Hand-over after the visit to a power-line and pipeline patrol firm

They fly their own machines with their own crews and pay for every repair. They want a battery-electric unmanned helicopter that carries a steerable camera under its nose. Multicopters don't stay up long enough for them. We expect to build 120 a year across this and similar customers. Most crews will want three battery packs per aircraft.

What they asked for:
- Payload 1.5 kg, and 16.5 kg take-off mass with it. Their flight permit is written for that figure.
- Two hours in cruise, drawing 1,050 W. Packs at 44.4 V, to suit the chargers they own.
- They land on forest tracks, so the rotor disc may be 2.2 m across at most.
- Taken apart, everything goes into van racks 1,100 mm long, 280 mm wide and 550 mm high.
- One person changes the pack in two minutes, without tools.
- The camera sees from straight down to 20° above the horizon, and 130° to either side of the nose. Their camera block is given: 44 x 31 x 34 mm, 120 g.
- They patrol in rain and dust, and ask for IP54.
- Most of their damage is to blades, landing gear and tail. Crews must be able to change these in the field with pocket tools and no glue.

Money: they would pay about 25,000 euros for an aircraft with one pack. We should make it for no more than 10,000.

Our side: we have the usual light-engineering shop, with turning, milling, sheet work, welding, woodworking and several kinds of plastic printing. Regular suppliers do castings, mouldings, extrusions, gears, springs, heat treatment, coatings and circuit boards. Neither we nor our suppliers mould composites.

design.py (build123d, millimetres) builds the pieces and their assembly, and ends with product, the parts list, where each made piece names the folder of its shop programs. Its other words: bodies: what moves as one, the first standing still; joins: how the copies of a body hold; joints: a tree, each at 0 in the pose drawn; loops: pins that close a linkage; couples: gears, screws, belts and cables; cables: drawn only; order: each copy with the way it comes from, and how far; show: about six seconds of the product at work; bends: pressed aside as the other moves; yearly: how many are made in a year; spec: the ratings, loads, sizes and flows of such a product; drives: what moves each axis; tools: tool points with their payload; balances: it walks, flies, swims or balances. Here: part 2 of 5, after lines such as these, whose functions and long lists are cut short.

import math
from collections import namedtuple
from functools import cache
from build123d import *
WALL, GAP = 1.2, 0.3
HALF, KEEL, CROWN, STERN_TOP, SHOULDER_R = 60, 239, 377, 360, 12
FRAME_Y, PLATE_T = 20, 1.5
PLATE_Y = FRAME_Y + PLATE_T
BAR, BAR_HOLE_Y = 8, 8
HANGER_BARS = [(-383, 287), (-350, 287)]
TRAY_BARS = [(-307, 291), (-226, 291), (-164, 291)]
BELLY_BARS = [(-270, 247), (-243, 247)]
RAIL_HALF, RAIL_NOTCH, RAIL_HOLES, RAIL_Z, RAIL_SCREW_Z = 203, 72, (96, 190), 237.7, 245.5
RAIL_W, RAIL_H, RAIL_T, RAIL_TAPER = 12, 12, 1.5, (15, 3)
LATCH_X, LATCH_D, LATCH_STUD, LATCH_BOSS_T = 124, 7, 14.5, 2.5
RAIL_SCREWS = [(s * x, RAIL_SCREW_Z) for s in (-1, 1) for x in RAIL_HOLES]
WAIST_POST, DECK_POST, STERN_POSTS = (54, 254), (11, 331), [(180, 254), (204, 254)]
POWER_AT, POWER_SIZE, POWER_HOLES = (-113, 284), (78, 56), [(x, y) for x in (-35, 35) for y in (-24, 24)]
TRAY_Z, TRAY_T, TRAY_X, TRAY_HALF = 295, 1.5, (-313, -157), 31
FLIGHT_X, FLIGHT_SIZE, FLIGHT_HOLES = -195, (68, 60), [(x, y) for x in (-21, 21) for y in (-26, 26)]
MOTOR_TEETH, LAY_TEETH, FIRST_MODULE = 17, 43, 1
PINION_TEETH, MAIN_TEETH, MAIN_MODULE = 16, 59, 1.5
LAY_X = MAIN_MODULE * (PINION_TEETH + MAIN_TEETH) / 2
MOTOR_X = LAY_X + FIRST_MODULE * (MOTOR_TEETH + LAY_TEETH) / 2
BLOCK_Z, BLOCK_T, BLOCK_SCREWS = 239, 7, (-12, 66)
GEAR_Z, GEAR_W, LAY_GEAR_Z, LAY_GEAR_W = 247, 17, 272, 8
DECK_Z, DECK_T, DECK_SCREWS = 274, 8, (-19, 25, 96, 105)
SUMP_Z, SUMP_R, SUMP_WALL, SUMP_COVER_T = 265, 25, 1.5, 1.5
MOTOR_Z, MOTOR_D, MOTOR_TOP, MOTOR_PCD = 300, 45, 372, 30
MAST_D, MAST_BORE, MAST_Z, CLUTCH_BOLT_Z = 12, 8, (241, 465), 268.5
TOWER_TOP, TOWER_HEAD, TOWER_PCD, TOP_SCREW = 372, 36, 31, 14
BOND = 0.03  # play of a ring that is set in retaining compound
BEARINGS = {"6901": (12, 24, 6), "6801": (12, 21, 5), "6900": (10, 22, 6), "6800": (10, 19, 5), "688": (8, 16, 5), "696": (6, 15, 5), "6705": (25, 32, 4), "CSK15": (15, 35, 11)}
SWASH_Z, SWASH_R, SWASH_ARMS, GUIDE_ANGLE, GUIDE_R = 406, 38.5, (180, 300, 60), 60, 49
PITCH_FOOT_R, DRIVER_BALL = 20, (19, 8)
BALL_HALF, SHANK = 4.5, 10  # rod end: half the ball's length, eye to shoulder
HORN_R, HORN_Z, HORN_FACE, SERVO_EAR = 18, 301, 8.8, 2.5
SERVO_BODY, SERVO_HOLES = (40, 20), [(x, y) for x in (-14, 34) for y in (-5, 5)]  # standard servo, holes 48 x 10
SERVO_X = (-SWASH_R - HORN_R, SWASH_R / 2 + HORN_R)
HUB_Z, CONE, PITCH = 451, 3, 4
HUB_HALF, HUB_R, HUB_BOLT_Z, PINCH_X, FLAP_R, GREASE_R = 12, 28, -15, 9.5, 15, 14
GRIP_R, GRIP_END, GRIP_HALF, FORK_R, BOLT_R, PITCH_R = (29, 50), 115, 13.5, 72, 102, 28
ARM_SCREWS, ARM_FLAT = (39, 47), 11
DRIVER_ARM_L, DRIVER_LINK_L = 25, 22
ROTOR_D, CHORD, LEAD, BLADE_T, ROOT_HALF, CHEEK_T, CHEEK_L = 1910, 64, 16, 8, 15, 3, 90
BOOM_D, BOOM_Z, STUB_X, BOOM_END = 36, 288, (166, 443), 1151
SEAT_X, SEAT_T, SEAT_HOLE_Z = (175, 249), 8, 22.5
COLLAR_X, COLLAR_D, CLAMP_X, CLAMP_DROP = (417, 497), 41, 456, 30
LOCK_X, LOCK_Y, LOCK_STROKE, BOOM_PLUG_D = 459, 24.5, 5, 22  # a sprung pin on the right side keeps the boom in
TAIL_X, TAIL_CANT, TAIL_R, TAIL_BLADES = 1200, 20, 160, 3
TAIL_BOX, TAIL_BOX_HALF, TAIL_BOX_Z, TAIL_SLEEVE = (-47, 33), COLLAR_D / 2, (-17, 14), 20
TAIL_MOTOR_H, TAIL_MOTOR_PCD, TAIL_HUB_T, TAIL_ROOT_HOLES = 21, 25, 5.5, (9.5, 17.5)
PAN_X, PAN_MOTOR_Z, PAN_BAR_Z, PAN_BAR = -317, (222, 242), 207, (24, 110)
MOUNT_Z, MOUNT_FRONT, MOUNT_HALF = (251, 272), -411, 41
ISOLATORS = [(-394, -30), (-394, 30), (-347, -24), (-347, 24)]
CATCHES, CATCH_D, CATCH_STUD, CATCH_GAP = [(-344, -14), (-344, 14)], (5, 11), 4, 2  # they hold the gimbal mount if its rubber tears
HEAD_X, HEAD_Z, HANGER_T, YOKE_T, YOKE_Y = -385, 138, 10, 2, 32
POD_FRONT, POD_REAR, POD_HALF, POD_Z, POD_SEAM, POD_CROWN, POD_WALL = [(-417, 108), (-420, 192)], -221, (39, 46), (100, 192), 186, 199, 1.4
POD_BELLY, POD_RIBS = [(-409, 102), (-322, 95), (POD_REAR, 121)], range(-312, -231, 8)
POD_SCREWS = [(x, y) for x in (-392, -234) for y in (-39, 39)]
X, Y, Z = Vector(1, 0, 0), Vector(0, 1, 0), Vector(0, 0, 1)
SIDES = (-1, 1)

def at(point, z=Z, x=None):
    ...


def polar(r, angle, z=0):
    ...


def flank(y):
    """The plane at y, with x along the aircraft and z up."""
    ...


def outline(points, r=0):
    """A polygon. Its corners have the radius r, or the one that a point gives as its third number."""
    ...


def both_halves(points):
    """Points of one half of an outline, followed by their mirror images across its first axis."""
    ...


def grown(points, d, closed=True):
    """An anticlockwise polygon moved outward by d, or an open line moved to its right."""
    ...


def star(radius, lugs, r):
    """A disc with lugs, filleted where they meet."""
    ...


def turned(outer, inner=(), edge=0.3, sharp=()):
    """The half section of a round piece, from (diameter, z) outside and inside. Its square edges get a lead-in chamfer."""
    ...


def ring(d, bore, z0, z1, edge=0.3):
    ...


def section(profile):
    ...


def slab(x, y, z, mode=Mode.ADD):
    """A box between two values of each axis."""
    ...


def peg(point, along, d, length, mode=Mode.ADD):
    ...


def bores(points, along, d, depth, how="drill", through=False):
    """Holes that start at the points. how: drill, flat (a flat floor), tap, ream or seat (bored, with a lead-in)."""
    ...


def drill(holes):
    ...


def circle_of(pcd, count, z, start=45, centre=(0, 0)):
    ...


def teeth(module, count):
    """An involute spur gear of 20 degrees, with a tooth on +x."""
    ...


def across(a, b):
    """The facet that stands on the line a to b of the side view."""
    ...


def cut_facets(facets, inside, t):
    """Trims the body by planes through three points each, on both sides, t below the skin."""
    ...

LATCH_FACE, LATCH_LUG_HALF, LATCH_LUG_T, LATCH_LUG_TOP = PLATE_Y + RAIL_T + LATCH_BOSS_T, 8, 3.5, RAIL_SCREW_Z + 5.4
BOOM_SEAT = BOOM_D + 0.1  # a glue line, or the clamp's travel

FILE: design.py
def make_plug_carrier():
    """Holds one half of the tail's connector in the end of a tube"""
    with BuildPart() as carrier:
        revolve(section(turned([(33.9, 0), (33.9, 8)], [(BOOM_PLUG_D + 0.1, 0), (BOOM_PLUG_D + 0.1, 6), (31, 6), (31, 8)])), Axis.Z)
    return carrier.part


def make_fairing():
    """Covers the compass."""
    plan = both_halves([(-41.5, 6), (-20, 15), (22, 15), (44, 5)])[::-1]
    with BuildPart() as fairing:
        extrude(Plane.XY.offset(8) * outline(plan, 3), 25, dir=Z)
        cut_facets([across((-43, 23), (-22, 32)), across((2, 32), (44, 21)), across((-1, 32), (1, 32)), ((-20, 15, 25), (22, 15, 25), (22, 8, 32)),
                    ((-20, 15, 19), (22, 15, 19), (22, 11, 13))], (0, 0, 20), 0)
        slab((-25, 9), (-9, 9), (0, 27), Mode.SUBTRACT)
        peg((-50, 0, 0), X, BOOM_SEAT, 100, Mode.SUBTRACT)
    return fairing.part


LEG_HALF, TAIL_SKID_T, LEG_SCREWS = 5.5, 4, [(-5, -28), (-4, -47), (0, -80)]
LEG_KEY_X = -3
LEG_KEY_HOLE = bores([(LEG_KEY_X, -COLLAR_D / 2 - 1, 0)], Y, 1.7, 4, through=True)


def make_tail_leg():
    """A slit ring on the boom, keyed by a screw in its side; its two cheeks clamp the tail skid."""
    with BuildPart() as leg:
        extrude(flank(0) * outline([(-20, -14), (-17, -86, 4), (-8, -100, 3), (20, -86, 3), (11, -60, 20), (11, -14)]), LEG_HALF, both=True)
        chamfer(leg.edges().filter_by(Plane.XZ).filter_by(lambda e: e.center().Z < -15), 1.5)
        revolve(Plane.XY * outline([(-20, 0), (-20, 19.5), (-18, 20.5), (-10, 20.5), (-9, 19.6), (3, 19.6), (4, 20.5), (12, 20.5), (14, 19.5), (14, 0)]), Axis.X)
        peg(LEG_KEY_HOLE[0].at, Y, 7, 3)
        peg((-30, 0, 0), X, BOOM_SEAT, 60, Mode.SUBTRACT)
        slab((-30, 30), (-TAIL_SKID_T / 2, TAIL_SKID_T / 2), (-110, 0), Mode.SUBTRACT)
        drill(bores([(x, -10, z) for x, z in LEG_SCREWS], Y, 3.2, 20) + LEG_KEY_HOLE)
    return leg.part


def make_tail_skid():
    with BuildPart() as skid:
        with BuildSketch():
            add(outline([(-16, -38), (-15, -96, 8), (80, -197, 10), (147, -197, 1.5), (134, -180, 3), (102, -180, 6), (20, -87, 10), (9, -60, 10), (9, -38)]))
            with Locations(*LEG_SCREWS[1:]):
                Circle(1.7, mode=Mode.SUBTRACT)
        extrude(amount=TAIL_SKID_T)
    return skid.part


FIN_L, FIN_LUG_Z, FIN_LUGS, FIN_LUG_HALF, ANTENNA_X = 32, -24.5, (-9, 9), 4.5, 2


def make_fin():
    """The data link's antenna stands in it."""
    with BuildPart() as fin:
        peg((-FIN_L / 2, 0, 0), X, 42, FIN_L)
        chamfer(fin.edges().filter_by(GeomType.CIRCLE), 1)
        loft([Plane.XY.offset(z) * outline(both_halves([(x0, 1), (x0 + c * 0.3, w), (x0 + c * 0.7, w), (x0 + c, 1)])) for z, x0, c, w in ((17, -15, 30, 6.5), (94, -2, 14, 3.2))], ruled=True)
        for x in FIN_LUGS:
            slab((x - 4.5, x + 4.5), (-FIN_LUG_HALF, FIN_LUG_HALF), (FIN_LUG_Z - 4, -17))
        peg((-20, 0, 0), X, BOOM_SEAT, 40, Mode.SUBTRACT)
        slab((-20, 20), (-0.8, 0.8), (-40, 0), Mode.SUBTRACT)
        peg((ANTENNA_X, 0, -30), Z, 4.2, 116, Mode.SUBTRACT)
        drill(bores([(x, -5, FIN_LUG_Z) for x in FIN_LUGS], Y, 3.2, 10))
    return fin.part


GRILLE_T = 1
GRILLE_SCREWS = [(x, s * (TAIL_BOX_HALF - 3)) for x in (TAIL_BOX[0] + 5, TAIL_BOX[1] - 3.5) for s in SIDES]
TAIL_BOX_HOLES = (bores([(x, y, TAIL_BOX_Z[0]) for x, y in GRILLE_SCREWS], Z, 2, 5, "tap")
                  + bores(circle_of(TAIL_MOTOR_PCD, 4, TAIL_BOX_Z[1]), -Z, 3.4, 2.5, through=True) + bores([(-17, 0, TAIL_BOX_Z[1])], -Z, 7, 2.5, through=True)
                  + bores([(TAIL_BOX[0], 0, 0)], X, 16, 2.5, "flat", True) + bores([(TAIL_BOX[0] - TAIL_SLEEVE - 2, 0, 0)], X, BOOM_SEAT, TAIL_SLEEVE, "seat")
                  + bores([(TAIL_BOX[0] - 10, 0, -COLLAR_D / 2)], Z, 3, 4, "tap", True))


def make_tail_housing():
    """x along the boom, z along the rotor's axis."""
    (x0, x1), half = TAIL_BOX, TAIL_BOX_HALF
    pocket = both_halves([(x0 + 2, half - 9, 4), (x0 + 11, half - 1.4, 4), (x1 - 10, half - 1.4, 4), (x1 - 1.5, half - 9, 4)])
    with BuildPart() as housing:
        extrude(Plane.XY.offset(TAIL_BOX_Z[0]) * outline(both_halves([(x0, half), (x1, half, 3)])), TAIL_BOX_Z[1] - TAIL_BOX_Z[0], dir=Z)
        peg((x0, 0, 0), -X, COLLAR_D, TAIL_SLEEVE + 2)
        extrude(Plane.XY.offset(TAIL_BOX_Z[0]) * outline(pocket), TAIL_BOX_Z[1] - TAIL_BOX_Z[0] - 2.5, dir=Z, mode=Mode.SUBTRACT)
        drill(TAIL_BOX_HOLES + bores([(x0 - 2, 0, 0)], X, 16, 2, "flat"))
    return housing.part


def make_grille():
    (x0, x1), half = TAIL_BOX, TAIL_BOX_HALF
    with BuildPart() as grille:
        with BuildSketch():
            add(outline(both_halves([(x0 + 0.5, half), (x1, half)]), 3))
            with Locations(((x0 + x1) / 2 + 1, 0)), GridLocations(22, 7, 3, 4):
                SlotOverall(19, 3.4, 20, mode=Mode.SUBTRACT)
            with Locations(*GRILLE_SCREWS):
                Circle(1.2, mode=Mode.SUBTRACT)
        extrude(amount=GRILLE_T)
    return grille.part


TAIL_HUB = ring(44, 8.02, 0, TAIL_HUB_T)
TAIL_HUB_HOLES = (bores(circle_of(22, 3, TAIL_HUB_T, 60), -Z, 3.2, TAIL_HUB_T, through=True)
                  + bores([p for r in TAIL_ROOT_HOLES for p in circle_of(2 * r, TAIL_BLADES, TAIL_HUB_T, 0)], -Z, 3, TAIL_HUB_T, "tap", True))


def make_tail_hub():
    with BuildPart() as hub:
        revolve(section(TAIL_HUB), Axis.Z)
        drill(TAIL_HUB_HOLES)
    return hub.part


# ---------------------------------------------------------------- gimbal and pod

HANGER_X = PAN_X - PAN_BAR[0] / 2 - HANGER_T
PANE_HALF, PANE_T, PANE_LAP, PANE_LEGS = (28, 28, 33), 1.5, 2, (63, 49)
pod_half_at = lambda z: POD_HALF[0] + (POD_HALF[1] - POD_HALF[0]) * (z - POD_Z[0]) / (POD_Z[1] - POD_Z[0])


def pane_line(short=0):
    """Down the pod's front, round its chin and along its floor."""
    (foot, brow), (chin, keel, _) = ([Vector(*p) for p in line] for line in (POD_FRONT, POD_BELLY))
    return [tuple(p)[:2] for p in (foot + (brow - foot).normalized() * (PANE_LEGS[0] - short), foot, chin, chin + (keel - chin).normalized() * (PANE_LEGS[1] - short))]


@cache
def pod_body(t):
    (low, high), (foot, brow), (chin, keel, heel) = POD_Z, POD_FRONT, POD_BELLY
    with BuildPart() as body:
        slab((brow[0] - 5, POD_REAR - t), (-50, 50), (keel[1] - 1, POD_CROWN - t))
        cut_facets([across(foot, brow), across(foot, chin), across(chin, keel), across(keel, heel),
                    ((-400, POD_HALF[0], low), (-300, POD_HALF[0], low), (-300, POD_HALF[1], high)),
                    ((brow[0], 36, high), (brow[0] + 10, POD_HALF[1], high), (foot[0], 30, foot[1])),
                    (*[(x, pod_half_at(z + 4), z + 4) for x, z in (chin, keel)], (keel[0], POD_HALF[0] - 5, keel[1]))], (-330, 0, 150), t)
    with BuildPart() as step:
        slab((brow[0] - 6, -262 + t), (-51, 51), (high - t, POD_CROWN + 1))
        cut_facets([across((-268, high), (-262, POD_CROWN))], (-330, 0, 200), -t)
        crown = both_halves([(-415, 33), (-408, 40), (-250, 40)])[::-1]
        loft([Plane.XY.offset(z - t) * outline(grown(crown, -inset - t)) for z, inset in ((high, 0), (POD_CROWN + 2, 7))], ruled=True, mode=Mode.SUBTRACT)
    with BuildPart() as pod:
        add(body.part)
        add(step.part, mode=Mode.SUBTRACT)
    return pod.part


def pod_shell(keep):
    with BuildPart() as shell:
        add(pod_body(0))
        add(pod_body(POD_WALL), mode=Mode.SUBTRACT)
        for x, y in POD_SCREWS:
            slab((x - 3.5, x + 3.5), (y - math.copysign(3.5, y), math.copysign(44.4, y)), (POD_SEAM - 9, POD_Z[1] - 0.5 if x < PAN_X else POD_CROWN - 0.5))
        split(bisect_by=Plane.XY.offset(POD_SEAM), keep=keep)
    return shell.part


def make_pod():
    with BuildPart() as pod:
        add(pod_shell(Keep.BOTTOM))
        drill(bores([(x, y, POD_SEAM) for x, y in POD_SCREWS], -Z, 1.7, 9))
        opening = pane_line(PANE_LAP)
        chin, end = (Vector(*p) for p in opening[2:])
        for line, half in ((opening, PANE_HALF[0]), ([tuple(chin + (end - chin).normalized() * 3), tuple(end)], PANE_HALF[2])):
            extrude(flank(0) * outline(grown(line, 1, False) + grown(line, -POD_WALL - 1, False)[::-1]), half - PANE_LAP, both=True, mode=Mode.SUBTRACT)
        for s in SIDES:
            for x, z, long in ((-358, 166, 74), (-248, 184, 12)):
                slab((x - long / 2, x + long / 2), (s * (pod_half_at(z) - 0.5), s * 50), (z - 0.9, z + 0.9), Mode.SUBTRACT)
            (keel_x, keel_z), (heel_x, heel_z) = POD_BELLY[1:]
            extrude(Plane.YZ.offset(keel_x) * outline([(s * (pod_half_at(z) + out), z) for z, out in zip(sorted((keel_z + 5, POD_SEAM) * 2), (-0.4, 1, 1, -0.4))]), 0.4, both=True, mode=Mode.SUBTRACT)
            for x in POD_RIBS:
                ends = (keel_z + 8 + (x - keel_x) * (heel_z - keel_z) / (heel_x - keel_x), POD_SEAM - 9)
                extrude(Plane.YZ.offset(x) * outline([(s * (pod_half_at(z) + out), z) for z, out in zip(sorted(ends * 2), (-0.5, 0.5, 0.5, -0.5))]), 0.8, both=True)
    return pod.part


LID_SCREW_Y, BEVEL_Z = 13, (POD_Z[1] + POD_CROWN) / 2


def make_pod_lid():
    with BuildPart() as lid:
        add(pod_shell(Keep.TOP))
        slab((HANGER_X - 0.2, HANGER_X + HANGER_T + 0.2), (-8.7, 8.7), (POD_SEAM, POD_CROWN), Mode.SUBTRACT)
        drill(bores([(HANGER_X + HANGER_T / 2, s * LID_SCREW_Y, POD_CROWN) for s in SIDES], -Z, 3.2, 3) + bores([(PAN_X, 0, POD_CROWN)], -Z, 7, 3))
        drill(bores([(x, y, POD_SEAM) for x, y in POD_SCREWS], Z, 2.6, 3) + bores([(x, y, POD_SEAM + 2.5) for x, y in POD_SCREWS], Z, 4.8, 15))
        for y in (-14, 14):
            slab((-402, -372), (y - 8, y + 8), (POD_CROWN - 0.5, POD_CROWN), Mode.SUBTRACT)
        with BuildSketch(Plane((-412.3, 0, BEVEL_Z), x_dir=Y, z_dir=(-9, 0, 7))), GridLocations(38, 1, 2, 1):
            RectangleRounded(18, 5, 1)
        extrude(amount=0.6, both=True, mode=Mode.SUBTRACT)
        for s in SIDES:
            with BuildSketch(Plane((-374, s * 37.3, BEVEL_Z), x_dir=X, z_dir=(0, s * 9, 7))), GridLocations(9, 1, 3, 1):
                RectangleRounded(6.5, 4.5, 1)
            extrude(amount=0.6, both=True, mode=Mode.SUBTRACT)
            slab((-379, -361), (s * 41.5, s * 44), (POD_Z[1] - 0.4, POD_Z[1]), Mode.SUBTRACT)
    return lid.part


def pane(k):
    outer, inner = (grown(pane_line(), -POD_WALL - t, False)[k:k + 2] for t in (0, PANE_T))
    with BuildPart() as glass:
        extrude(flank(0) * outline(outer + inner[::-1]), PANE_HALF[k], both=True)
    return glass.part


STOP_SCREWS, STOP_Z, STOP_T, STOP_R = [(-391, y) for y in (-12, 12)], 247, 3, 3
PAYLOAD_SOCKET, MOUNT_PORT = (MOUNT_FRONT, 31, 257), Vector(-404, -MOUNT_HALF, 263)


def make_gimbal_mount():
    low, top = MOUNT_Z
    plan = both_halves([(MOUNT_FRONT, MOUNT_HALF - 3), (MOUNT_FRONT + 3, MOUNT_HALF), (-366, MOUNT_HALF), (-342, 29), (-330, 15)])[::-1]
    with BuildPart() as mount:
        for t, mode in ((0, Mode.ADD), (1.6, Mode.SUBTRACT)):
            extrude(Plane.XY.offset(low + t) * outline(grown(plan, -t)), top - low, dir=Z, mode=mode)
            peg((PAN_X, 0, PAN_MOTOR_Z[1] + 2 * t), Z, 46 - 2 * t, top - PAN_MOTOR_Z[1], mode)
        for x, y in ISOLATORS:
            peg((x, y, low), Z, 8, top - low)
        for x, y in STOP_SCREWS:
            peg((x, y, STOP_Z), Z, 9, 8)
        slab((MOUNT_FRONT, MOUNT_FRONT + 0.5), (-9, 9), (top - 6.5, top - 4.5), Mode.SUBTRACT)
        peg(MOUNT_PORT, -Y, 7, 1)
        peg(MOUNT_PORT - Y, Y, 4, 1.5, Mode.SUBTRACT)
        drill(bores([(x, y, low) for x, y in ISOLATORS], Z, 3.4, top - low) + bores([(x, y, STOP_Z) for x, y in STOP_SCREWS], Z, 1.7, 8))
        drill(bores(circle_of(30, 4, PAN_MOTOR_Z[1], centre=(PAN_X, 0)), Z, 2.8, 4) + bores([(PAN_X, 0, PAN_MOTOR_Z[1])], Z, 12, 4))
        drill(bores([PAYLOAD_SOCKET], X, 8.1, 2) + bores([(PAN_X - 15, 0, PAN_MOTOR_Z[1])], Z, 5, 4))
        drill(bores([(x, y, low) for x, y in CATCHES], Z, CATCH_D[0] + 3, 3))
    return mount.part


# ---------------------------------------------------------------- frame

GEARBOX_SCREWS = [(x, BLOCK_Z + BLOCK_T / 2) for x in BLOCK_SCREWS] + [(x, DECK_Z + DECK_T / 2) for x in DECK_SCREWS]
SEAT_SCREWS = [(x, BOOM_Z + s * SEAT_HOLE_Z) for x in SEAT_X for s in SIDES]
POWER_SCREWS = [(POWER_AT[0] + x, POWER_AT[1] + z) for x, z in POWER_HOLES]
LATCH = (LATCH_X, RAIL_SCREW_Z)
NUT_POSTS = [WAIST_POST, DECK_POST, *STERN_POSTS]
GUARD_SCREWS = [(x, DECK_Z + DECK_T / 2) for x in (-6, 6)]
PLATE_EDGE = [(-391, 283, 3), (-284, 283, 4), (-280, 239.5, 3), (-204, 239.5), (-200, 238), (226, 238, 8), (256, 259, 4), (256, 316, 3), (110, 316, 4), (100, 298, 3), (72, 298, 3),
              (52, 339.5, 4), (-72, 339.5, 4), (-84, 314, 4), (-155, 314, 3), (-155, TRAY_Z, 1), (-391, TRAY_Z, 3)]
# With a guard off and the mast drawn up, the main gear rolls out through this window; the gear case stands in its rear end
GEAR_WINDOW = [(-47, GEAR_Z - 1), (47, GEAR_Z - 1), (47, SUMP_Z - 0.5), *[(LAY_X + s * 16.5, z, 1) for s, z in ((1, SUMP_Z - 0.5), (1, 284), (-1, 284))], (LAY_X - 16.5, SUMP_Z - 0.5),
               (12, SUMP_Z - 0.5), (12, DECK_Z + GAP), (-12, DECK_Z + GAP), (-12, SUMP_Z - 0.5), (-47, SUMP_Z - 0.5)]
PLATE_WINDOWS = [GEAR_WINDOW,
                 [(-272, 257), (-222, 257), (-238, 283), (-272, 283)], [(-212, 257), (-192, 257), (-176, 283), (-229, 283)], [(-183, 257), (-156, 257), (-156, 283), (-166, 283)],
                 [(-141, 256), (-90, 256), (-141, 303)], [(-86, 263), (-86, 306), (-132, 306)], [(-39, 288), (12, 288), (-39, 327)], [(20, 292), (20, 316), (2, 318), (2, 332), (-32, 332)],
                 [(80, 257), (150, 257), (118, 283), (112, 271), (80, 271)], [(166, 256), (166, 307), (122, 307), (122, 292)], [(184, 264), (234, 264), (184, 302)], [(240, 270), (240, 308), (190, 308)]]


def make_side_plate():
    with BuildPart() as plate:
        with BuildSketch():
            add(outline(PLATE_EDGE))
            for window in PLATE_WINDOWS:
                add(outline(window, 2.5), mode=Mode.SUBTRACT)
            with Locations(*[(x, HORN_Z + SERVO_BODY[0] / 4) for x in SERVO_X]):
                RectangleRounded(SERVO_BODY[1] + 0.6, SERVO_BODY[0] + 0.6, 1, mode=Mode.SUBTRACT)
            with Locations(*[(x + across_, HORN_Z + up) for x in SERVO_X for up, across_ in SERVO_HOLES]):
                Circle(1.4, mode=Mode.SUBTRACT)
            with Locations(*GEARBOX_SCREWS, *SEAT_SCREWS, *POWER_SCREWS, *RAIL_SCREWS, *HANGER_BARS, *TRAY_BARS, *BELLY_BARS, *NUT_POSTS, *GUARD_SCREWS):
                Circle(1.6, mode=Mode.SUBTRACT)
            with Locations(LATCH):
                Circle(2.1, mode=Mode.SUBTRACT)
        extrude(amount=PLATE_T)
    return plate.part


def side_taps(points):
    """M3 holes for the side plates' screws, at (x, z) in both ends."""
    return [h for s in SIDES for h in bores([(x, s * FRAME_Y, z) for x, z in points], Y * -s, 3, 5.5, "tap")]


BAR_HOLES = side_taps([(0, 0)]) + bores([(0, y, BAR / 2) for y in (-BAR_HOLE_Y, 0, BAR_HOLE_Y)], -Z, 3, BAR, "tap", True)


def make_cross_bar():
    with BuildPart() as bar:
        Box(BAR, 2 * FRAME_Y, BAR)
        drill(BAR_HOLES)
    return bar.part


RAIL_BORES = [(s * x, d) for x, d in ((LATCH_X, 4.2), *[(x, 3.3) for x in RAIL_HOLES]) for s in SIDES]
RAIL_EDGE = [(-RAIL_HALF, RAIL_W - RAIL_TAPER[1]), (RAIL_TAPER[0] - RAIL_HALF, RAIL_W), (RAIL_HALF - RAIL_TAPER[0], RAIL_W), (RAIL_HALF, RAIL_W - RAIL_TAPER[1])]


def make_rail():
    """Runs the battery's whole length. Its tapered ends lead the hooks in; its upright is cut away beside the gearbox."""
    with BuildPart() as rail:
        extrude(Plane.YZ * outline([(0, 0, 2 * RAIL_T), (RAIL_W, 0), (RAIL_W, RAIL_T), (RAIL_T, RAIL_T, RAIL_T), (RAIL_T, RAIL_H), (0, RAIL_H)]), RAIL_HALF, both=True)
        extrude(outline([(RAIL_HALF, 0), *RAIL_EDGE[::-1], (-RAIL_HALF, 0)]), RAIL_H, dir=Z, mode=Mode.INTERSECT)
        slab((-RAIL_NOTCH, RAIL_NOTCH), (0, 3 * RAIL_T), (0, RAIL_H), Mode.SUBTRACT)
        for x, d in RAIL_BORES:
            peg((x, 0, RAIL_SCREW_Z - RAIL_Z), Y, d, RAIL_T, Mode.SUBTRACT)
    return rail.part


def make_tray():
    with BuildPart() as tray:
        with BuildSketch():
            add(outline(both_halves([(x, TRAY_HALF) for x in TRAY_X]), 4))
            with Locations(*[(x, s * BAR_HOLE_Y) for x, _ in TRAY_BARS for s in SIDES], *[(FLIGHT_X + x, y) for x, y in FLIGHT_HOLES]):
                Circle(1.7, mode=Mode.SUBTRACT)
            with Locations((FLIGHT_X, 0)):
                RectangleRounded(46, 36, 5, mode=Mode.SUBTRACT)
            with Locations((-236, 0)):
                SlotOverall(34, 8, 90, mode=Mode.SUBTRACT)
        extrude(amount=TRAY_T)
    return tray.part


PAYLOAD_PLATE_T, SINK_D, SINK_H = 3, 6.72, 1.86  # ISO 10642 M3 head
PAYLOAD_SCREWS = [(x, s * BAR_HOLE_Y) for x, _ in HANGER_BARS for s in SIDES]
PAYLOAD_TAPS = bores([(x, y, PAYLOAD_PLATE_T) for x, y in ISOLATORS + CATCHES], -Z, 3, PAYLOAD_PLATE_T, "tap", True)


def make_payload_plate():
    with BuildPart() as plate:
        with BuildSketch():
            add(outline(both_halves([(-405, 36), (-392, 36), (-380, 20), (-362, 20), (-352, 30), (-340, 30)]), 3))
            add(outline(both_halves([(-400, 20), (-390, 20)]), 3), mode=Mode.SUBTRACT)
            add(outline(both_halves([(-376, 13), (-357, 13)]), 3), mode=Mode.SUBTRACT)
        extrude(amount=PAYLOAD_PLATE_T)
        with Locations(*[at((x, y, 0), -Z) for x, y in PAYLOAD_SCREWS]):
            CounterSinkHole(1.7, SINK_D / 2, counter_sink_angle=90)
        drill(PAYLOAD_TAPS)
    return plate.part


def make_payload_catch():
    """Screwed into the payload plate from below. Its head stands clear of the gimbal mount, and stops it if the rubber tears."""
    (neck, head), seat = CATCH_D, PAYLOAD_Z - MOUNT_Z[0] + CATCH_GAP
    with BuildPart() as catch:
        revolve(section(turned([(3, -CATCH_STUD), (3, 0), (neck, 0), (neck, seat), (head, seat), (head, seat + 2.5)])), Axis.Z)
        key_socket(seat + 2.5, 3, 2)
    return catch.part


SEAT_HOLES = side_taps([(0, s * SEAT_HOLE_Z) for s in SIDES]) + bores([(SEAT_T / 2, 0, 0)], -X, BOOM_SEAT, SEAT_T, "seat", True)


def make_boom_seat():
    high = SEAT_HOLE_Z + 3.5
    with BuildPart() as seat:
        top = [(FRAME_Y, high, 1), (10, high, 1), (7, high - 5, 3.5), (-7, high - 5, 3.5), (-10, high, 1), (-FRAME_Y, high, 1)]
        extrude(Plane.YZ * outline(top + [(-y, -z, r) for y, z, r in top]), SEAT_T / 2, both=True)
        drill(SEAT_HOLES)
    return seat.part


STRIP_T = 3
STRIP_TAPS = bores([(0, y, STRIP_T) for y in (-5, 5)], -Z, 2.5, STRIP_T, "tap", True)


def make_nut_strip():
    with BuildPart() as strip:
        with BuildSketch():
            SlotOverall(17, 6, 90)
        extrude(amount=STRIP_T)
        drill(STRIP_TAPS)
    return strip.part


LATCH_REACH, TAG_T, TAG_SEAT, TAG_PRESS = HALF + 1.5 - LATCH_FACE - LATCH_LUG_T, 3, 7.5, 7.54
LATCH_PIN = turned([(1.6, -LATCH_STUD), (4, 1.2 - LATCH_STUD), (4, 0), (LATCH_D, 0), (LATCH_D, LATCH_REACH - 0.5), (TAG_PRESS, LATCH_REACH), (TAG_PRESS, LATCH_REACH + TAG_T),
                    (9, LATCH_REACH + TAG_T), (9, LATCH_REACH + TAG_T + 2.5)], sharp=[(9, LATCH_REACH + TAG_T)])
LATCH_THREAD = 7


def make_latch_pin():
    """Its point draws the battery's lug into line, and its shoulder clamps the lug on the rail's boss. A grommet keeps it from shaking loose."""
    with BuildPart() as pin:
        revolve(section(LATCH_PIN), Axis.Z)
    return pin.part


TAG_HOLE = bores([(0, 0, TAG_T)], -Z, TAG_SEAT, TAG_T, "ream", True)


def make_latch_tag():
    """The wing by which the pin is turned."""
    with BuildPart() as tag:
        with BuildSketch():
            with Locations((0, -5.5)):
                SlotOverall(23, 12, 90)
        extrude(amount=TAG_T)
        drill(TAG_HOLE)
    return tag.part


LATCH_BOSS = turned([(9.5, 0), (9.5, LATCH_BOSS_T - 0.8), (7.9, LATCH_BOSS_T)], [(4.2, 0), (4.2, LATCH_BOSS_T)], 0)


def make_latch_boss():
    with BuildPart() as boss:
        revolve(section(LATCH_BOSS), Axis.Z)
    return boss.part


# ---------------------------------------------------------------- main drive

def bearing_seat(point, along, name, play=BOND):
    _, d, width = BEARINGS[name]
    return bores([point], along, d + play, width, "seat")


# Two dowels line up lower block, deck, cover and motor seat. The motor lifts out with its seat and pinion, after three screws from below
SEAT_R, SUMP_END, MOTOR_PILOT = 16, MOTOR_X + 12.5, 20
round_motor = lambda angles, z: [polar(SEAT_R, a, z) + X * MOTOR_X for a in angles]
SEAT_ANGLES, DOWEL_ANGLES, DOWEL_D, DOWEL_L = (-76, 0, 76), (-100, 100), 3, 28
POST_X, POST_Y, POST_H, POST_SINK = (73, 87), 11.5, SUMP_Z - BLOCK_Z, 4
POST_SCREWS, COVER_SCREWS = [(77.5, s * 15.5) for s in SIDES], [(31.5, s * 11) for s in SIDES]
SUMP_FOOT, SUMP_FLOOR = SUMP_Z - DECK_Z, LAY_GEAR_Z - DECK_Z
SUMP_HOLES = (bearing_seat((LAY_X, 0, SUMP_FLOOR), -Z, "6900") + bearing_seat((MOTOR_X, 0, SUMP_FLOOR), -Z, "696")
              + [h for x, d in ((LAY_X, 19), (MOTOR_X, 12)) for h in bores([(x, 0, SUMP_FLOOR)], -Z, d, SUMP_FLOOR - SUMP_FOOT, through=True)])
DECK_HOLES = (side_taps([(x, DECK_T / 2) for x in (*DECK_SCREWS, *[x for x, _ in GUARD_SCREWS])])
              + bearing_seat((0, 0, 0), Z, "6901") + bores([(0, 0, 6)], Z, 20, DECK_T - 6, "ream", True) + bores(circle_of(TOWER_PCD, 4, 0), Z, 3.2, DECK_T, through=True)
              + bores(round_motor(DOWEL_ANGLES, DECK_T), -Z, DOWEL_D, DECK_T - SUMP_FOOT, "ream", True) + bores(round_motor(SEAT_ANGLES, DECK_T), -Z, 3.2, DECK_T - SUMP_FOOT, through=True)
              + bores(round_motor(SEAT_ANGLES[::2], SUMP_FOOT), Z, 6, -SUMP_FOOT, "flat") + bores([(*p, SUMP_FOOT) for p in POST_SCREWS], Z, 3, 9, "tap")
              + bores([(*p, DECK_T) for p in COVER_SCREWS], -Z, 3, DECK_T, "tap", True))


def sump_plan(front, rear, inset=0):
    """The deck's width from front to rear, with the bulge round the lay gear."""
    with BuildSketch() as plan:
        add(outline(both_halves([(front, FRAME_Y - inset, 2), (rear, FRAME_Y - inset, 2)])))
        with Locations((LAY_X, 0)):
            Circle(SUMP_R - inset)
        fillet(plan.vertices().filter_by(lambda v: abs(math.hypot(v.X - LAY_X, v.Y) - SUMP_R + inset) < 1e-4 and abs(abs(v.Y) - FRAME_Y + inset) < 1e-4), 3.2)
    return plan.sketch


def make_gear_deck():
    """Its rear half is the case of the first gear stage, with both shafts in sealed bearings in its floor."""
    with BuildPart() as deck:
        extrude(sump_plan(-23, 109), DECK_T, dir=Z)
        extrude(sump_plan(LAY_X, SUMP_END), -SUMP_FOOT, dir=-Z)
        for x, r in ((LAY_X, SUMP_R - SUMP_WALL), (MOTOR_X, MOTOR_PILOT / 2 + 0.5)):
            peg((x, 0, SUMP_FLOOR), Z, 2 * r, DECK_T - SUMP_FLOOR, Mode.SUBTRACT)
        drill(DECK_HOLES + SUMP_HOLES)
    return deck.part


def make_gear_cover():
    """Closes the gear case on a liquid gasket, as does the motor's seat above it."""
    with BuildPart() as cover:
        with BuildSketch():
            add(sump_plan(27.5, MOTOR_X + FRAME_Y, 0.2))
            for places, d in (([(MOTOR_X, 0)], MOTOR_PILOT), (COVER_SCREWS + round_motor(SEAT_ANGLES + DOWEL_ANGLES, 0), 3.2)):
                with Locations(*places):
                    Circle(d / 2, mode=Mode.SUBTRACT)
        extrude(amount=SUMP_COVER_T)
    return cover.part


BLOCK_HOLES = (side_taps([(x, BLOCK_T / 2) for x in BLOCK_SCREWS]) + bearing_seat((0, 0, BLOCK_T), -Z, "6801") + bearing_seat((LAY_X, 0, BLOCK_T), -Z, "688", 0.01)
               + bores([(0, 0, BLOCK_T)], -Z, 18, BLOCK_T, through=True) + bores([(LAY_X, 0, BLOCK_T)], -Z, 13, BLOCK_T, through=True)
               + bores(round_motor(DOWEL_ANGLES, POST_H), -Z, DOWEL_D + 0.02, POST_H, "ream", True)
               + bores([(*p, 0) for p in POST_SCREWS], Z, 3.2, POST_H, through=True) + bores([(*p, 0) for p in POST_SCREWS], Z, 6, POST_SINK, "flat"))


def make_lower_block():
    """Its two posts are screwed and dowelled to the deck."""
    front, rear = BLOCK_SCREWS
    edge = [(front - 3.5, FRAME_Y, 1), (front + 3.5, FRAME_Y, 1), (front + 3.5, 13.5, 3.5), (8, 13.5, 8), (16, 5, 6), (LAY_X - 13, 5, 6), (LAY_X - 6, 11, 6),
            (rear - 3.5, 11, 3.5), (rear - 3.5, FRAME_Y, 1), (POST_X[1], FRAME_Y, 1), (POST_X[1], POST_Y, 1), (POST_X[0] - 3, POST_Y, 3.5)]
    with BuildPart() as block:
        extrude(outline(both_halves(edge)), BLOCK_T, dir=Z)
        for s in SIDES:
            extrude(outline([(POST_X[0], s * POST_Y), (POST_X[1], s * POST_Y), (POST_X[1], s * FRAME_Y), (POST_X[0], s * FRAME_Y)], 1), POST_H, dir=Z)
        drill(BLOCK_HOLES)
    return block.part


TOWER_H = TOWER_TOP - DECK_Z - DECK_T
TOWER = turned([(19.97, -1.5), (19.97, 0), (38, 0), (38, 5), (21, 5), (21, TOWER_H - 12), (48, TOWER_H - 12), (48, TOWER_H)],
               [(18, -1.5), (18, TOWER_H - 6), (24 + BOND, TOWER_H - 6), (24 + BOND, TOWER_H)], sharp=[(48, TOWER_H - 12)])
TOP_SCREWS = [(a * TOP_SCREW, b * TOP_SCREW) for a in SIDES for b in SIDES]
TOWER_HOLES = (bores(circle_of(TOWER_PCD, 4, 0), Z, 3, 5, "tap", True) + bores([(x, y, TOWER_H) for x, y in TOP_SCREWS], -Z, 2.5, 6, "tap")
               + bores([(x, -TOWER_HEAD / 2, TOWER_H - 6.5) for x in (-5, 7)], Y, 4, 3))


def make_mast_tower():
    with BuildPart() as tower:
        revolve(section(TOWER), Axis.Z)
        with BuildSketch(Plane.XY.offset(TOWER_H - 13)):
            Circle(30)
            Rectangle(TOWER_HEAD, TOWER_HEAD, mode=Mode.SUBTRACT)
        extrude(amount=14, mode=Mode.SUBTRACT)
        drill(TOWER_HOLES)
    return tower.part


MOTOR_SEAT_Z, MOTOR_SINK = DECK_Z + DECK_T + SUMP_COVER_T, 9.5
MOTOR_SEAT_H = MOTOR_Z - MOTOR_SEAT_Z
MOTOR_SEAT = ring(39, MOTOR_PILOT, 0, MOTOR_SEAT_H)

MOTOR_SEAT_HOLES = (bores(circle_of(MOTOR_PCD, 4, 0), Z, 4.3, MOTOR_SEAT_H, through=True) + bores(circle_of(MOTOR_PCD, 4, 0), Z, 7.3, MOTOR_SINK, "flat")
                    + bores([polar(SEAT_R, a) for a in SEAT_ANGLES], Z, 3, 8, "tap") + bores([polar(SEAT_R, a) for a in DOWEL_ANGLES], Z, DOWEL_D + 0.02, MOTOR_SEAT_H, "ream", True))


def make_motor_seat():
    with BuildPart() as seat:
        revolve(section(MOTOR_SEAT), Axis.Z)
        drill(MOTOR_SEAT_HOLES)
    return seat.part


def tip_d(module, count):
    return module * (count + 2)


def cut_teeth(module, count, z0, z1):
    with BuildSketch(Plane.XY.offset(z0 - 0.1)) as gaps:
        Circle(tip_d(module, count) / 2 + 1)
        add(teeth(module, count), mode=Mode.SUBTRACT)
    extrude(gaps.sketch, z1 - z0 + 0.2, dir=Z, mode=Mode.SUBTRACT)


MOTOR_PINION_Z, MOTOR_PINION_W, MOTOR_PINION_L, MOTOR_SHAFT = LAY_GEAR_Z + 0.5, LAY_GEAR_W + 1, 18, 6
MOTOR_KEY, MOTOR_KEY_Z, MOTOR_KEY_FLOOR, MOTOR_KEYWAY_TO = (2, 2, 12), 11.5, 1.8, 4  # DIN 6885 key
MOTOR_PINION = turned([*[(tip_d(FIRST_MODULE, MOTOR_TEETH), z) for z in (0, MOTOR_PINION_W)], (14, MOTOR_PINION_W), (14, MOTOR_PINION_L)], [(MOTOR_SHAFT, 0), (MOTOR_SHAFT, MOTOR_PINION_L)], 0.2)
MOTOR_PINION_HOLE = bores([(7, 0, 13.5)], -X, 3, 4.5, "tap", True)


def make_motor_pinion():
    """A key drives it; the set screw only holds its height. The shaft is carried on both sides of it."""
    with BuildPart() as pinion:
        revolve(section(MOTOR_PINION), Axis.Z)
        cut_teeth(FIRST_MODULE, MOTOR_TEETH, 0, MOTOR_PINION_W)
        slab((0, MOTOR_KEYWAY_TO), (-MOTOR_KEY[0] / 2, MOTOR_KEY[0] / 2), (0, MOTOR_PINION_L), Mode.SUBTRACT)
        drill(MOTOR_PINION_HOLE)
    return pinion.part


def key_seat(key, floor, z):
    with BuildSketch(Plane.YZ.offset(floor)) as seat:
        with Locations((0, z)):
            SlotOverall(key[2], key[0], 90)
    extrude(seat.sketch, key[1], dir=X, mode=Mode.SUBTRACT)


LAY_Z, JOURNALS = BLOCK_Z + 2, (8.005, 10.005)  # k5, for the 688 and the 6900 bearing
PINION_FACE, LAY_SEAT, KEY = (5.5, SUMP_Z - 0.5 - LAY_Z), 9.02, (3, 3, 8)  # DIN 6885 key
LAY_NECK, LAY_END, LAY_FILLET, KEY_Z, KEY_FLOOR = (SUMP_Z + 1 - LAY_Z, LAY_GEAR_Z - LAY_Z), DECK_Z + DECK_T - 0.5 - LAY_Z, 0.5, LAY_GEAR_Z - LAY_Z + 4.5, 2.7
LAYSHAFT = turned([(JOURNALS[0], 0), (JOURNALS[0], 5), (10, 5), (10, PINION_FACE[0]), *[(tip_d(MAIN_MODULE, PINION_TEETH), z) for z in PINION_FACE],
                   (13, PINION_FACE[1]), (13, LAY_NECK[0]), *[(JOURNALS[1], z) for z in LAY_NECK], (LAY_SEAT, LAY_NECK[1]), (LAY_SEAT, LAY_END)], edge=0.25)


def make_layshaft():
    with BuildPart() as shaft:
        revolve(section(LAYSHAFT), Axis.Z)
        fillet(shaft.edges().filter_by(GeomType.CIRCLE).filter_by(lambda e: e.radius < 7 and e.arc_center.Z == PINION_FACE[1]), LAY_FILLET)
        cut_teeth(MAIN_MODULE, PINION_TEETH, *PINION_FACE)
        key_seat(KEY, KEY_FLOOR, KEY_Z)
    return shaft.part


LAY_BORE, KEYWAY_TO = 9, 5.9
LAY_GEAR = turned([(13.7, 0), (13.7, 1), (tip_d(FIRST_MODULE, LAY_TEETH), 1), (tip_d(FIRST_MODULE, LAY_TEETH), 1 + LAY_GEAR_W)], [(LAY_BORE, 0), (LAY_BORE, 1 + LAY_GEAR_W)], 0.35)
LAY_GEAR_HOLES = bores(circle_of(26.5, 6, 1 + LAY_GEAR_W, 30), -Z, 9, 1 + LAY_GEAR_W, through=True)


def make_lay_gear():
    with BuildPart() as gear:
        revolve(section(LAY_GEAR), Axis.Z)
        cut_teeth(FIRST_MODULE, LAY_TEETH, 1, 1 + LAY_GEAR_W)
        slab((0, KEYWAY_TO), (-KEY[0] / 2, KEY[0] / 2), (-1, 10), Mode.SUBTRACT)
        drill(LAY_GEAR_HOLES)
    return gear.part


WEB, GEAR_BORE, GEAR_PCD, GEAR_RIM = (6.5, 10.5), 43, 50, 76
MAIN_GEAR = turned([(tip_d(MAIN_MODULE, MAIN_TEETH), z) for z in (0, GEAR_W)], [(GEAR_RIM, 0), (GEAR_RIM, WEB[0]), *[(GEAR_BORE, z) for z in WEB], (GEAR_RIM, WEB[1]), (GEAR_RIM, GEAR_W)])
MAIN_GEAR_HOLES = bores(circle_of(GEAR_PCD, 5, WEB[1], 0), -Z, 3.1, 4, through=True) + bores(circle_of(66, 10, WEB[1], 18), -Z, 7, 4, through=True)


def make_main_gear():
    with BuildPart() as gear:
        revolve(section(MAIN_GEAR), Axis.Z)
        cut_teeth(MAIN_MODULE, MAIN_TEETH, 0, GEAR_W)
        drill(MAIN_GEAR_HOLES)
    return gear.part


GUARD_R, GUARD_Z, GUARD_FOOT, HOOP_X = 47.5, (GEAR_Z - 1.2, GEAR_Z + GEAR_W + 1.2), 2, 22


def make_gear_guard():
    """Covers the main gear where it stands out of a side plate. Its hoops carry the power cables past gear and servo horn."""
    (low, high), top = GUARD_Z, DECK_Z + DECK_T - 0.5
    hoop = [(28, high + 0.5), (42, high + 0.5), (42, top - 1, 5), (28, top - 1, 5)]
    with BuildPart() as guard:
        peg((0, 0, low - WALL), Z, 2 * (GUARD_R + WALL), high - low + 2 * WALL)
        peg((0, 0, low), Z, 2 * GUARD_R, high - low, Mode.SUBTRACT)
        split(bisect_by=flank(PLATE_Y), keep=Keep.BOTTOM)
        slab((-14, 14), (PLATE_Y, PLATE_Y + GUARD_FOOT), (high, top))
        drill(bores([(s * LAY_X, 0, SUMP_Z - GAP) for s in SIDES], Z, 2 * (SUMP_R + GAP), 5))
        drill(bores([(x, PLATE_Y, z) for x, z in GUARD_SCREWS], Y, 3.3, GUARD_FOOT) + bores([(s * BLOCK_SCREWS[0], PLATE_Y, BLOCK_Z + BLOCK_T / 2) for s in SIDES], Y, 6.2, 2))
        for s in SIDES:
            extrude(Plane.YZ.offset(s * HOOP_X) * outline(hoop), 2, both=True)
            extrude(Plane.YZ.offset(s * HOOP_X) * outline([(30, high + WALL), (40, high + WALL), (40, top - 3, 3), (30, top - 3, 3)]), 2, both=True, mode=Mode.SUBTRACT)
    return guard.part


# The freewheel is a sprag clutch and a ball bearing in one, pressed into the hub and onto the sleeve
CLUTCH_Z, CUP_SEAT, RACE_SEAT, CLUTCH_FLAT = (3, 3 + BEARINGS["CSK15"][2]), 34.95, 15.02, 9
HUB_END = CLUTCH_Z[1] + 1.5
GEAR_HUB = turned([(GEAR_BORE - 0.04, CLUTCH_Z[0]), (GEAR_BORE - 0.04, WEB[1]), (57, WEB[1]), (57, HUB_END)], [*[(CUP_SEAT, z) for z in CLUTCH_Z], (31, CLUTCH_Z[1]), (31, HUB_END)])
GEAR_HUB_HOLES = bores(circle_of(GEAR_PCD, 5, HUB_END, 0), -Z, 3, HUB_END - WEB[1], "tap", True)
SLEEVE_TOP = DECK_Z - GEAR_Z
CLUTCH_SLEEVE = turned([*[(RACE_SEAT, z) for z in CLUTCH_Z], (20, CLUTCH_Z[1]), (20, SLEEVE_TOP - 1), (15, SLEEVE_TOP - 1), (15, SLEEVE_TOP)], [(MAST_D, CLUTCH_Z[0]), (MAST_D, SLEEVE_TOP)])
SLEEVE_HOLE = bores([(0, CLUTCH_FLAT, CLUTCH_BOLT_Z - GEAR_Z)], -Y, 4, 2 * CLUTCH_FLAT, "ream", True)


def make_freewheel_sleeve():
    """A fitted bolt ties it to the mast, and its top carries the rotor's lift into the bearing above."""
    with BuildPart() as sleeve:
        revolve(section(CLUTCH_SLEEVE), Axis.Z)
        for s in SIDES:
            slab((-9, 9), (s * CLUTCH_FLAT, s * 11), (CLUTCH_Z[1], SLEEVE_TOP), Mode.SUBTRACT)
        drill(SLEEVE_HOLE)
    return sleeve.part


def make_gear_hub():
    with BuildPart() as hub:
        revolve(section(GEAR_HUB), Axis.Z)
        drill(GEAR_HUB_HOLES)
    return hub.part


MAST_L, MAST_FIT = MAST_Z[1] - MAST_Z[0], MAST_D - 0.01
MAST = ring(MAST_FIT, MAST_BORE, 0, MAST_L)
MAST_HOLES = bores([(0, -MAST_D / 2, z - MAST_Z[0]) for z in (CLUTCH_BOLT_Z, HUB_Z + HUB_BOLT_Z)], Y, 4, MAST_D, "ream", True)


def make_mast():
    with BuildPart() as mast:
        revolve(section(MAST), Axis.Z)
        drill(MAST_HOLES)
    return mast.part


MAST_COLLAR = turned([(15, 0), (15, 0.8), (20, 0.8), (20, 6.5)], [(MAST_D, 0), (MAST_D, 6.5)])
MAST_COLLAR_HOLES = [h for way in (X, -X) for h in bores([way * 10 + Z * 3.8], -way, 3, 4.5, "tap", True)]


def make_mast_collar():
    with BuildPart() as collar:
        revolve(section(MAST_COLLAR), Axis.Z)
        drill(MAST_COLLAR_HOLES)
    return collar.part


# ---------------------------------------------------------------- swashplate and links

TOP_PLATE_T, GUIDE_T, GUIDE_SLOT, GUIDE_SCREWS = 2, 6, 6, (-3.5, 3.5)
GUIDE = at(polar(GUIDE_R - GUIDE_T / 2, GUIDE_ANGLE, TOWER_TOP + TOP_PLATE_T), polar(1, GUIDE_ANGLE), polar(1, GUIDE_ANGLE + 90))
GUIDE_FEET = [polar(GUIDE_R, GUIDE_ANGLE) + polar(x, GUIDE_ANGLE + 90) for x in GUIDE_SCREWS]


def make_top_plate():
    half = TOWER_HEAD / 2 + 0.5
    arm = lambda r, w, radius: (*tuple(polar(r, GUIDE_ANGLE) + polar(w, GUIDE_ANGLE + 90))[:2], radius)
    with BuildPart() as plate:
        with BuildSketch():
            add(outline([(-half, -half, 3), (half, -half, 3), (49, -12, 5), (49, 12, 5), arm(26, -12, 4), arm(GUIDE_R + 4.5, -11, 5), arm(GUIDE_R + 4.5, 11, 5), arm(17, 12, 3), (-half, half + 2, 3)]))
            Circle(10.75, mode=Mode.SUBTRACT)
            with Locations(polar(SWASH_R, GUIDE_ANGLE)):
                Circle(7.5, mode=Mode.SUBTRACT)
            with Locations(*TOP_SCREWS):
                Circle(1.4, mode=Mode.SUBTRACT)
            with Locations(*GUIDE_FEET):
                Circle(1.25, mode=Mode.SUBTRACT)
        extrude(amount=TOP_PLATE_T)
    return plate.part


GUIDE_HOLES = bores([(x, 0, GUIDE_T / 2) for x in GUIDE_SCREWS], Y, 1.7, 9)


def make_swash_guide():
    middle = SWASH_Z - TOWER_TOP - TOP_PLATE_T
    with BuildPart() as guide:
        with BuildSketch():
            add(outline([(-7, 0), (7, 0), (7, 11, 2), (5.3, 14, 3), (5.3, middle + 19, 5), (-5.3, middle + 19, 5), (-5.3, 14, 3), (-7, 11, 2)]))
            with Locations((0, middle)):
                SlotOverall(33, GUIDE_SLOT, 90, mode=Mode.SUBTRACT)
        extrude(amount=GUIDE_T)
        drill(GUIDE_HOLES)
    return guide.part


GUIDE_SLEEVE_L, ROLLER_PLAY = 11, (-0.3, 1.7)
GUIDE_SLEEVE = ring(3.75, 2.6, 0, GUIDE_SLEEVE_L, 0.1)
GUIDE_ROLLER = ring(GUIDE_SLOT - 0.1, 3.8, -ROLLER_PLAY[0], GUIDE_SLEEVE_L - ROLLER_PLAY[1], 0.1)


def make_guide_sleeve():
    with BuildPart() as sleeve:
        revolve(section(GUIDE_SLEEVE), Axis.Z)
    return sleeve.part


def make_guide_roller():
    """Rolls in the guide's slot, and floats along its sleeve as the swashplate tilts."""
    with BuildPart() as roller:
        revolve(section(GUIDE_ROLLER), Axis.Z)
    return roller.part


ARM_FACE, RING_BEARING_Z, EAR, LOWER_FOOT = SWASH_R - BALL_HALF, -15, 3.5, -12.5
LOWER_RING = turned([(37, -16.5), (37, LOWER_FOOT), (49, LOWER_FOOT), (2 * ARM_FACE + 1, -4.5), (2 * ARM_FACE + 1, EAR)],
                    [(30, -16.5), (30, RING_BEARING_Z), (32 + BOND, RING_BEARING_Z), (32 + BOND, -11), (40, -11), (56, -4.5), (56, EAR)])
LOWER_RING_HOLES = [h for a in SWASH_ARMS for h in bores([polar(ARM_FACE, a)], -polar(1, a), 2.5, 6.2, "tap", True)]


def lower_star():
    return star(19, [[tuple(polar(r, a) + polar(w, a + 90))[:2] for r, w in ((0, -EAR), (ARM_FACE, -EAR), (ARM_FACE, EAR), (0, EAR))] for a in SWASH_ARMS], 3.5)


def make_lower_ring():
    with BuildPart() as swash:
        revolve(section(LOWER_RING), Axis.Z)
        extrude(lower_star(), 20, both=True, mode=Mode.INTERSECT)
        drill(LOWER_RING_HOLES)
    return swash.part


LUG_T = 5
UPPER_RING = turned([(25 - BOND, RING_BEARING_Z), (25 - BOND, -11), (27, -11), (27, -EAR), (52, -EAR), (52, EAR)], [(20.5, RING_BEARING_Z), (20.5, -EAR), (22 + BOND, -EAR), (22 + BOND, EAR)], 0.25)
UPPER_RING_HOLES = ([h for s in SIDES for h in bores([(s * BALL_HALF, -s * PITCH_FOOT_R, 0)], X * s, 2.5, LUG_T, "tap", True)]
                    + bores([(DRIVER_BALL[0], DRIVER_BALL[1] - BALL_HALF, 0)], -Y, 2.5, LUG_T, "tap", True))


def make_upper_ring():
    near, far, end = BALL_HALF, BALL_HALF + LUG_T, PITCH_FOOT_R + EAR
    face, tip = DRIVER_BALL[1] - BALL_HALF, DRIVER_BALL[0] + EAR
    lugs = [[(s * near, 0), (s * near, -s * end, 1), (s * far, -s * end, 1), (s * far, 0)] for s in SIDES] + [[(0, face - LUG_T), (tip, face - LUG_T, 1), (tip, face, 1), (0, face)]]
    with BuildPart() as swash:
        revolve(section(UPPER_RING), Axis.Z)
        extrude(star(13.7, lugs, 2.2), 20, both=True, mode=Mode.INTERSECT)
        drill(UPPER_RING_HOLES)
    return swash.part


ARMS = [Pos(0, 0, HUB_Z) * Rot(0, 0, turn) * Rot(0, -CONE, 0) for turn in (0, 180)]
GRIPS = [arm * Rot(-PITCH, 0, 0) for arm in ARMS]
ALONG = Rot(0, 90, 0)  # lays a round piece along a blade
PITCH_BALLS = [(grip * Pos(0, -PITCH_R, 0)).position for grip in GRIPS]
PITCH_FEET = [Vector(0, s * PITCH_FOOT_R, SWASH_Z) for s in SIDES]
ROD_D, SERVO_ROD_L = 6.5, SWASH_Z - HORN_Z - 2 * SHANK
PITCH_ROD_L = math.floor(((PITCH_BALLS[0] - PITCH_FEET[0]).length - 2 * SHANK) * 10) / 10


def rod_holes(length):
    return bores([(0, 0, 0)], Z, 3, 7, "tap") + bores([(0, 0, length)], -Z, 3, 7, "tap")


def link_rod(length):
    with BuildPart() as rod:
        revolve(section(ring(ROD_D, 0, 0, length)), Axis.Z)
        drill(rod_holes(length))
    return rod.part


def make_servo_rod():
    return link_rod(SERVO_ROD_L)


def make_pitch_rod():
    return link_rod(PITCH_ROD_L)


DRIVER_T, DRIVER_PLAY = 8, 0.2  # the screws clamp the bushes, and the arm swings on them with this end play
BUSH_L = DRIVER_T + DRIVER_PLAY
DRIVER_HOLES = bores([(x, 0, DRIVER_T) for x in (0, DRIVER_ARM_L)], -Z, 6, DRIVER_T, "ream", True)
PIVOT_BUSH = ring(5.97, 4.1, 0, BUSH_L, 0.2)


def make_driver_arm():
    with BuildPart() as arm:
        with BuildSketch():
            with Locations((DRIVER_ARM_L / 2, 0)):
                SlotCenterToCenter(DRIVER_ARM_L, 9)
                SlotOverall(DRIVER_ARM_L - 10, 4.5, mode=Mode.SUBTRACT)
        extrude(amount=DRIVER_T)
        drill(DRIVER_HOLES)
    return arm.part


def make_pivot_bush():
    with BuildPart() as bush:
        revolve(section(PIVOT_BUSH), Axis.Z)
    return bush.part


KNUCKLE_W, KNUCKLE_L = 2 * (HUB_HALF - DRIVER_BALL[1]), DRIVER_LINK_L - SHANK
KNUCKLE_HOLES = bores([(0, 0, KNUCKLE_W / 2)], -Z, 4, KNUCKLE_W, "tap", True) + bores([(KNUCKLE_L, 0, 0)], -X, 3, 6, "tap")


def make_driver_knuckle():
    with BuildPart() as knuckle:
        with BuildSketch():
            Circle(3.8)
            add(outline(both_halves([(0, 3.8), (KNUCKLE_L, 3.8, 0.5)])))
        extrude(amount=KNUCKLE_W / 2, both=True)
        drill(KNUCKLE_HOLES)
    return knuckle.part


# ---------------------------------------------------------------- rotor head

# Each spindle flaps on a level pin, which takes the blade's pull of 3 kN in its plain shank. A rubber damper centres it, and its pocket stops it at 6 degrees
SPINDLE_D, DAMPER_D, DAMPER_L, HUB_TOP, HUB_FOOT, HUB_NECK = 10, 16, 7, 14, -20, 13.5
FLAP_PIN_D, FLAP_BUSH, SPINDLE_EYE_D, SPINDLE_EYE_W, SPINDLE_EYE_R = 6, (8, 10), 13, 10.5, (8.3, HUB_R - DAMPER_L)
FLAP_WASHER_T = 1.6
FLAP_POCKET, POCKET_FLOOR = (SPINDLE_EYE_W + 0.1, SPINDLE_EYE_D + 1.4, 3.5), SPINDLE_EYE_R[0] - 0.8
HUB_SLIT, HUB_SAW, HUB_SLIT_TOP = 1, 50, -7.5
on_arm = lambda s, r, up=0: Vector(s * (r * math.cos(math.radians(CONE)) - up * math.sin(math.radians(CONE))), 0, r * math.sin(math.radians(CONE)) + up * math.cos(math.radians(CONE)))
HUB_ARM_HOLES = [bores([on_arm(s, HUB_R)], -on_arm(s, 1), DAMPER_D, DAMPER_L, "seat") for s in SIDES]
GREASE_HOLES = [h for s in SIDES for h in bores([on_arm(s, GREASE_R, HUB_HALF)], -on_arm(s, 0, 1), 3, HUB_HALF - FLAP_POCKET[1] / 2 + 0.5, "tap", True)]
PINCH_TAPS = bores([(s * PINCH_X, -HUB_HALF, HUB_BOLT_Z) for s in SIDES], Y, 4, HUB_HALF, "tap", True)
HUB_HOLES = (bores([(0, 0, HUB_TOP)], -Z, MAST_D, HUB_TOP - HUB_FOOT, "ream", True) + bores([(0, -HUB_HALF, HUB_BOLT_Z)], Y, 4, 2 * HUB_HALF, "ream", True)
             + bores([on_arm(s, FLAP_R) - Y * HUB_HALF for s in SIDES], Y, FLAP_PIN_D, 2 * HUB_HALF, "ream", True)
             + bores([(s * PINCH_X, HUB_HALF, HUB_BOLT_Z) for s in SIDES], -Y, 4.2, HUB_HALF, "flat") + PINCH_TAPS)


def make_rotor_hub():
    """A fitted bolt holds it on the mast, and two screws beside that draw its slit neck tight."""
    xz = lambda r, up, radius: (on_arm(1, r, up).X, on_arm(1, r, up).Z, radius)
    under = xz(HUB_R - 8, -HUB_HALF - 2, 0)
    half = [(7.5, HUB_TOP, 0), xz(9.5, HUB_HALF, 3.2), xz(HUB_R - 4, HUB_HALF, 0), xz(HUB_R, HUB_HALF - 1.5, 0), xz(HUB_R, 1.5 - HUB_HALF, 0),
            under, (HUB_NECK, under[1], 3.2), (HUB_NECK, HUB_FOOT, 1)]
    with BuildPart() as hub:
        extrude(flank(0) * outline(half + [(-x, z, r) for x, z, r in half[::-1]]), HUB_HALF, both=True)
        for s in SIDES:
            with BuildSketch(Plane(on_arm(s, POCKET_FLOOR), x_dir=Y, z_dir=on_arm(s, 1))):
                RectangleRounded(*FLAP_POCKET)
            extrude(amount=HUB_R, mode=Mode.SUBTRACT)
        drill(HUB_ARM_HOLES[0] + HUB_ARM_HOLES[1] + GREASE_HOLES + HUB_HOLES)
        peg((0, -HUB_SLIT / 2, HUB_SLIT_TOP - HUB_SAW / 2), Y, HUB_SAW, HUB_SLIT, Mode.SUBTRACT)
    return hub.part


THRUST_T, SHIM_T = 5.5, 0.5  # F10-18M thrust bearing
THRUST_R = GRIP_R[1] + 5 + SHIM_T
SPINDLE_R = (SPINDLE_EYE_R[0], THRUST_R + THRUST_T)
SPINDLE_FIT, SPINDLE_FILLET = SPINDLE_D - 0.01, 0.8
SPINDLE = turned([*[(SPINDLE_EYE_D, r) for r in SPINDLE_EYE_R], (SPINDLE_FIT, SPINDLE_EYE_R[1]), (SPINDLE_FIT, SPINDLE_R[1])])
SPINDLE_TAP = bores([(0, 0, SPINDLE_R[1])], -Z, 6, 14, "tap")
SPINDLE_HOLE = bores([(0, SPINDLE_EYE_W / 2, FLAP_R)], -Y, FLAP_BUSH[0], SPINDLE_EYE_W, "ream", True)


def make_spindle():
    with BuildPart() as spindle:
        revolve(section(SPINDLE), Axis.Z)
        fillet(spindle.edges().filter_by(GeomType.CIRCLE).filter_by(lambda e: e.radius < SPINDLE_D / 2 and e.arc_center.Z == SPINDLE_EYE_R[1]), SPINDLE_FILLET)
        slab((-SPINDLE_EYE_D, SPINDLE_EYE_D), (-SPINDLE_EYE_W / 2, SPINDLE_EYE_W / 2), SPINDLE_R, Mode.INTERSECT)
        drill(SPINDLE_TAP + SPINDLE_HOLE)
    return spindle.part


DAMPER = ring(DAMPER_D + 0.5, SPINDLE_D - 0.3, 0, DAMPER_L, 0.8)  # 70 Shore, squeezed in its seat


def make_damper():
    with BuildPart() as damper:
        revolve(section(DAMPER), Axis.Z)
    return damper.part


BEARING_SPACER = ring(12.5, SPINDLE_D + 0.1, GRIP_R[0] + 5, GRIP_R[1])


def make_bearing_spacer():
    with BuildPart() as spacer:
        revolve(section(BEARING_SPACER), Axis.Z)
    return spacer.part


WASHER_T = 2.5
SPINDLE_WASHER = ring(15, 6.2, 0, WASHER_T)


def make_spindle_washer():
    with BuildPart() as washer:
        revolve(section(SPINDLE_WASHER), Axis.Z)
    return washer.part


ROOT_T, TINE_HALF, GRIP_BORE = BLADE_T + 2 * CHEEK_T, 11.5, BEARINGS["6800"][1] + BOND
GRIP = turned([(23, GRIP_R[0]), (23, 58), (30, 76), (30, GRIP_END)],
              [(GRIP_BORE, GRIP_R[0]), (GRIP_BORE, GRIP_R[0] + 5), (13, GRIP_R[0] + 5), (13, GRIP_R[1]), (GRIP_BORE, GRIP_R[1]), (GRIP_BORE, THRUST_R + 1),
               (19.4, THRUST_R + 2), (19.4, GRIP_END)], sharp=[(13, GRIP_R[1])])
GRIP_HOLES = bores([(GRIP_HALF, 0, BOLT_R)], -X, 5.05, 2 * GRIP_HALF, "ream", True) + bores([(0, -ARM_FLAT, r) for r in ARM_SCREWS], Y, 3, 5, "tap", True)
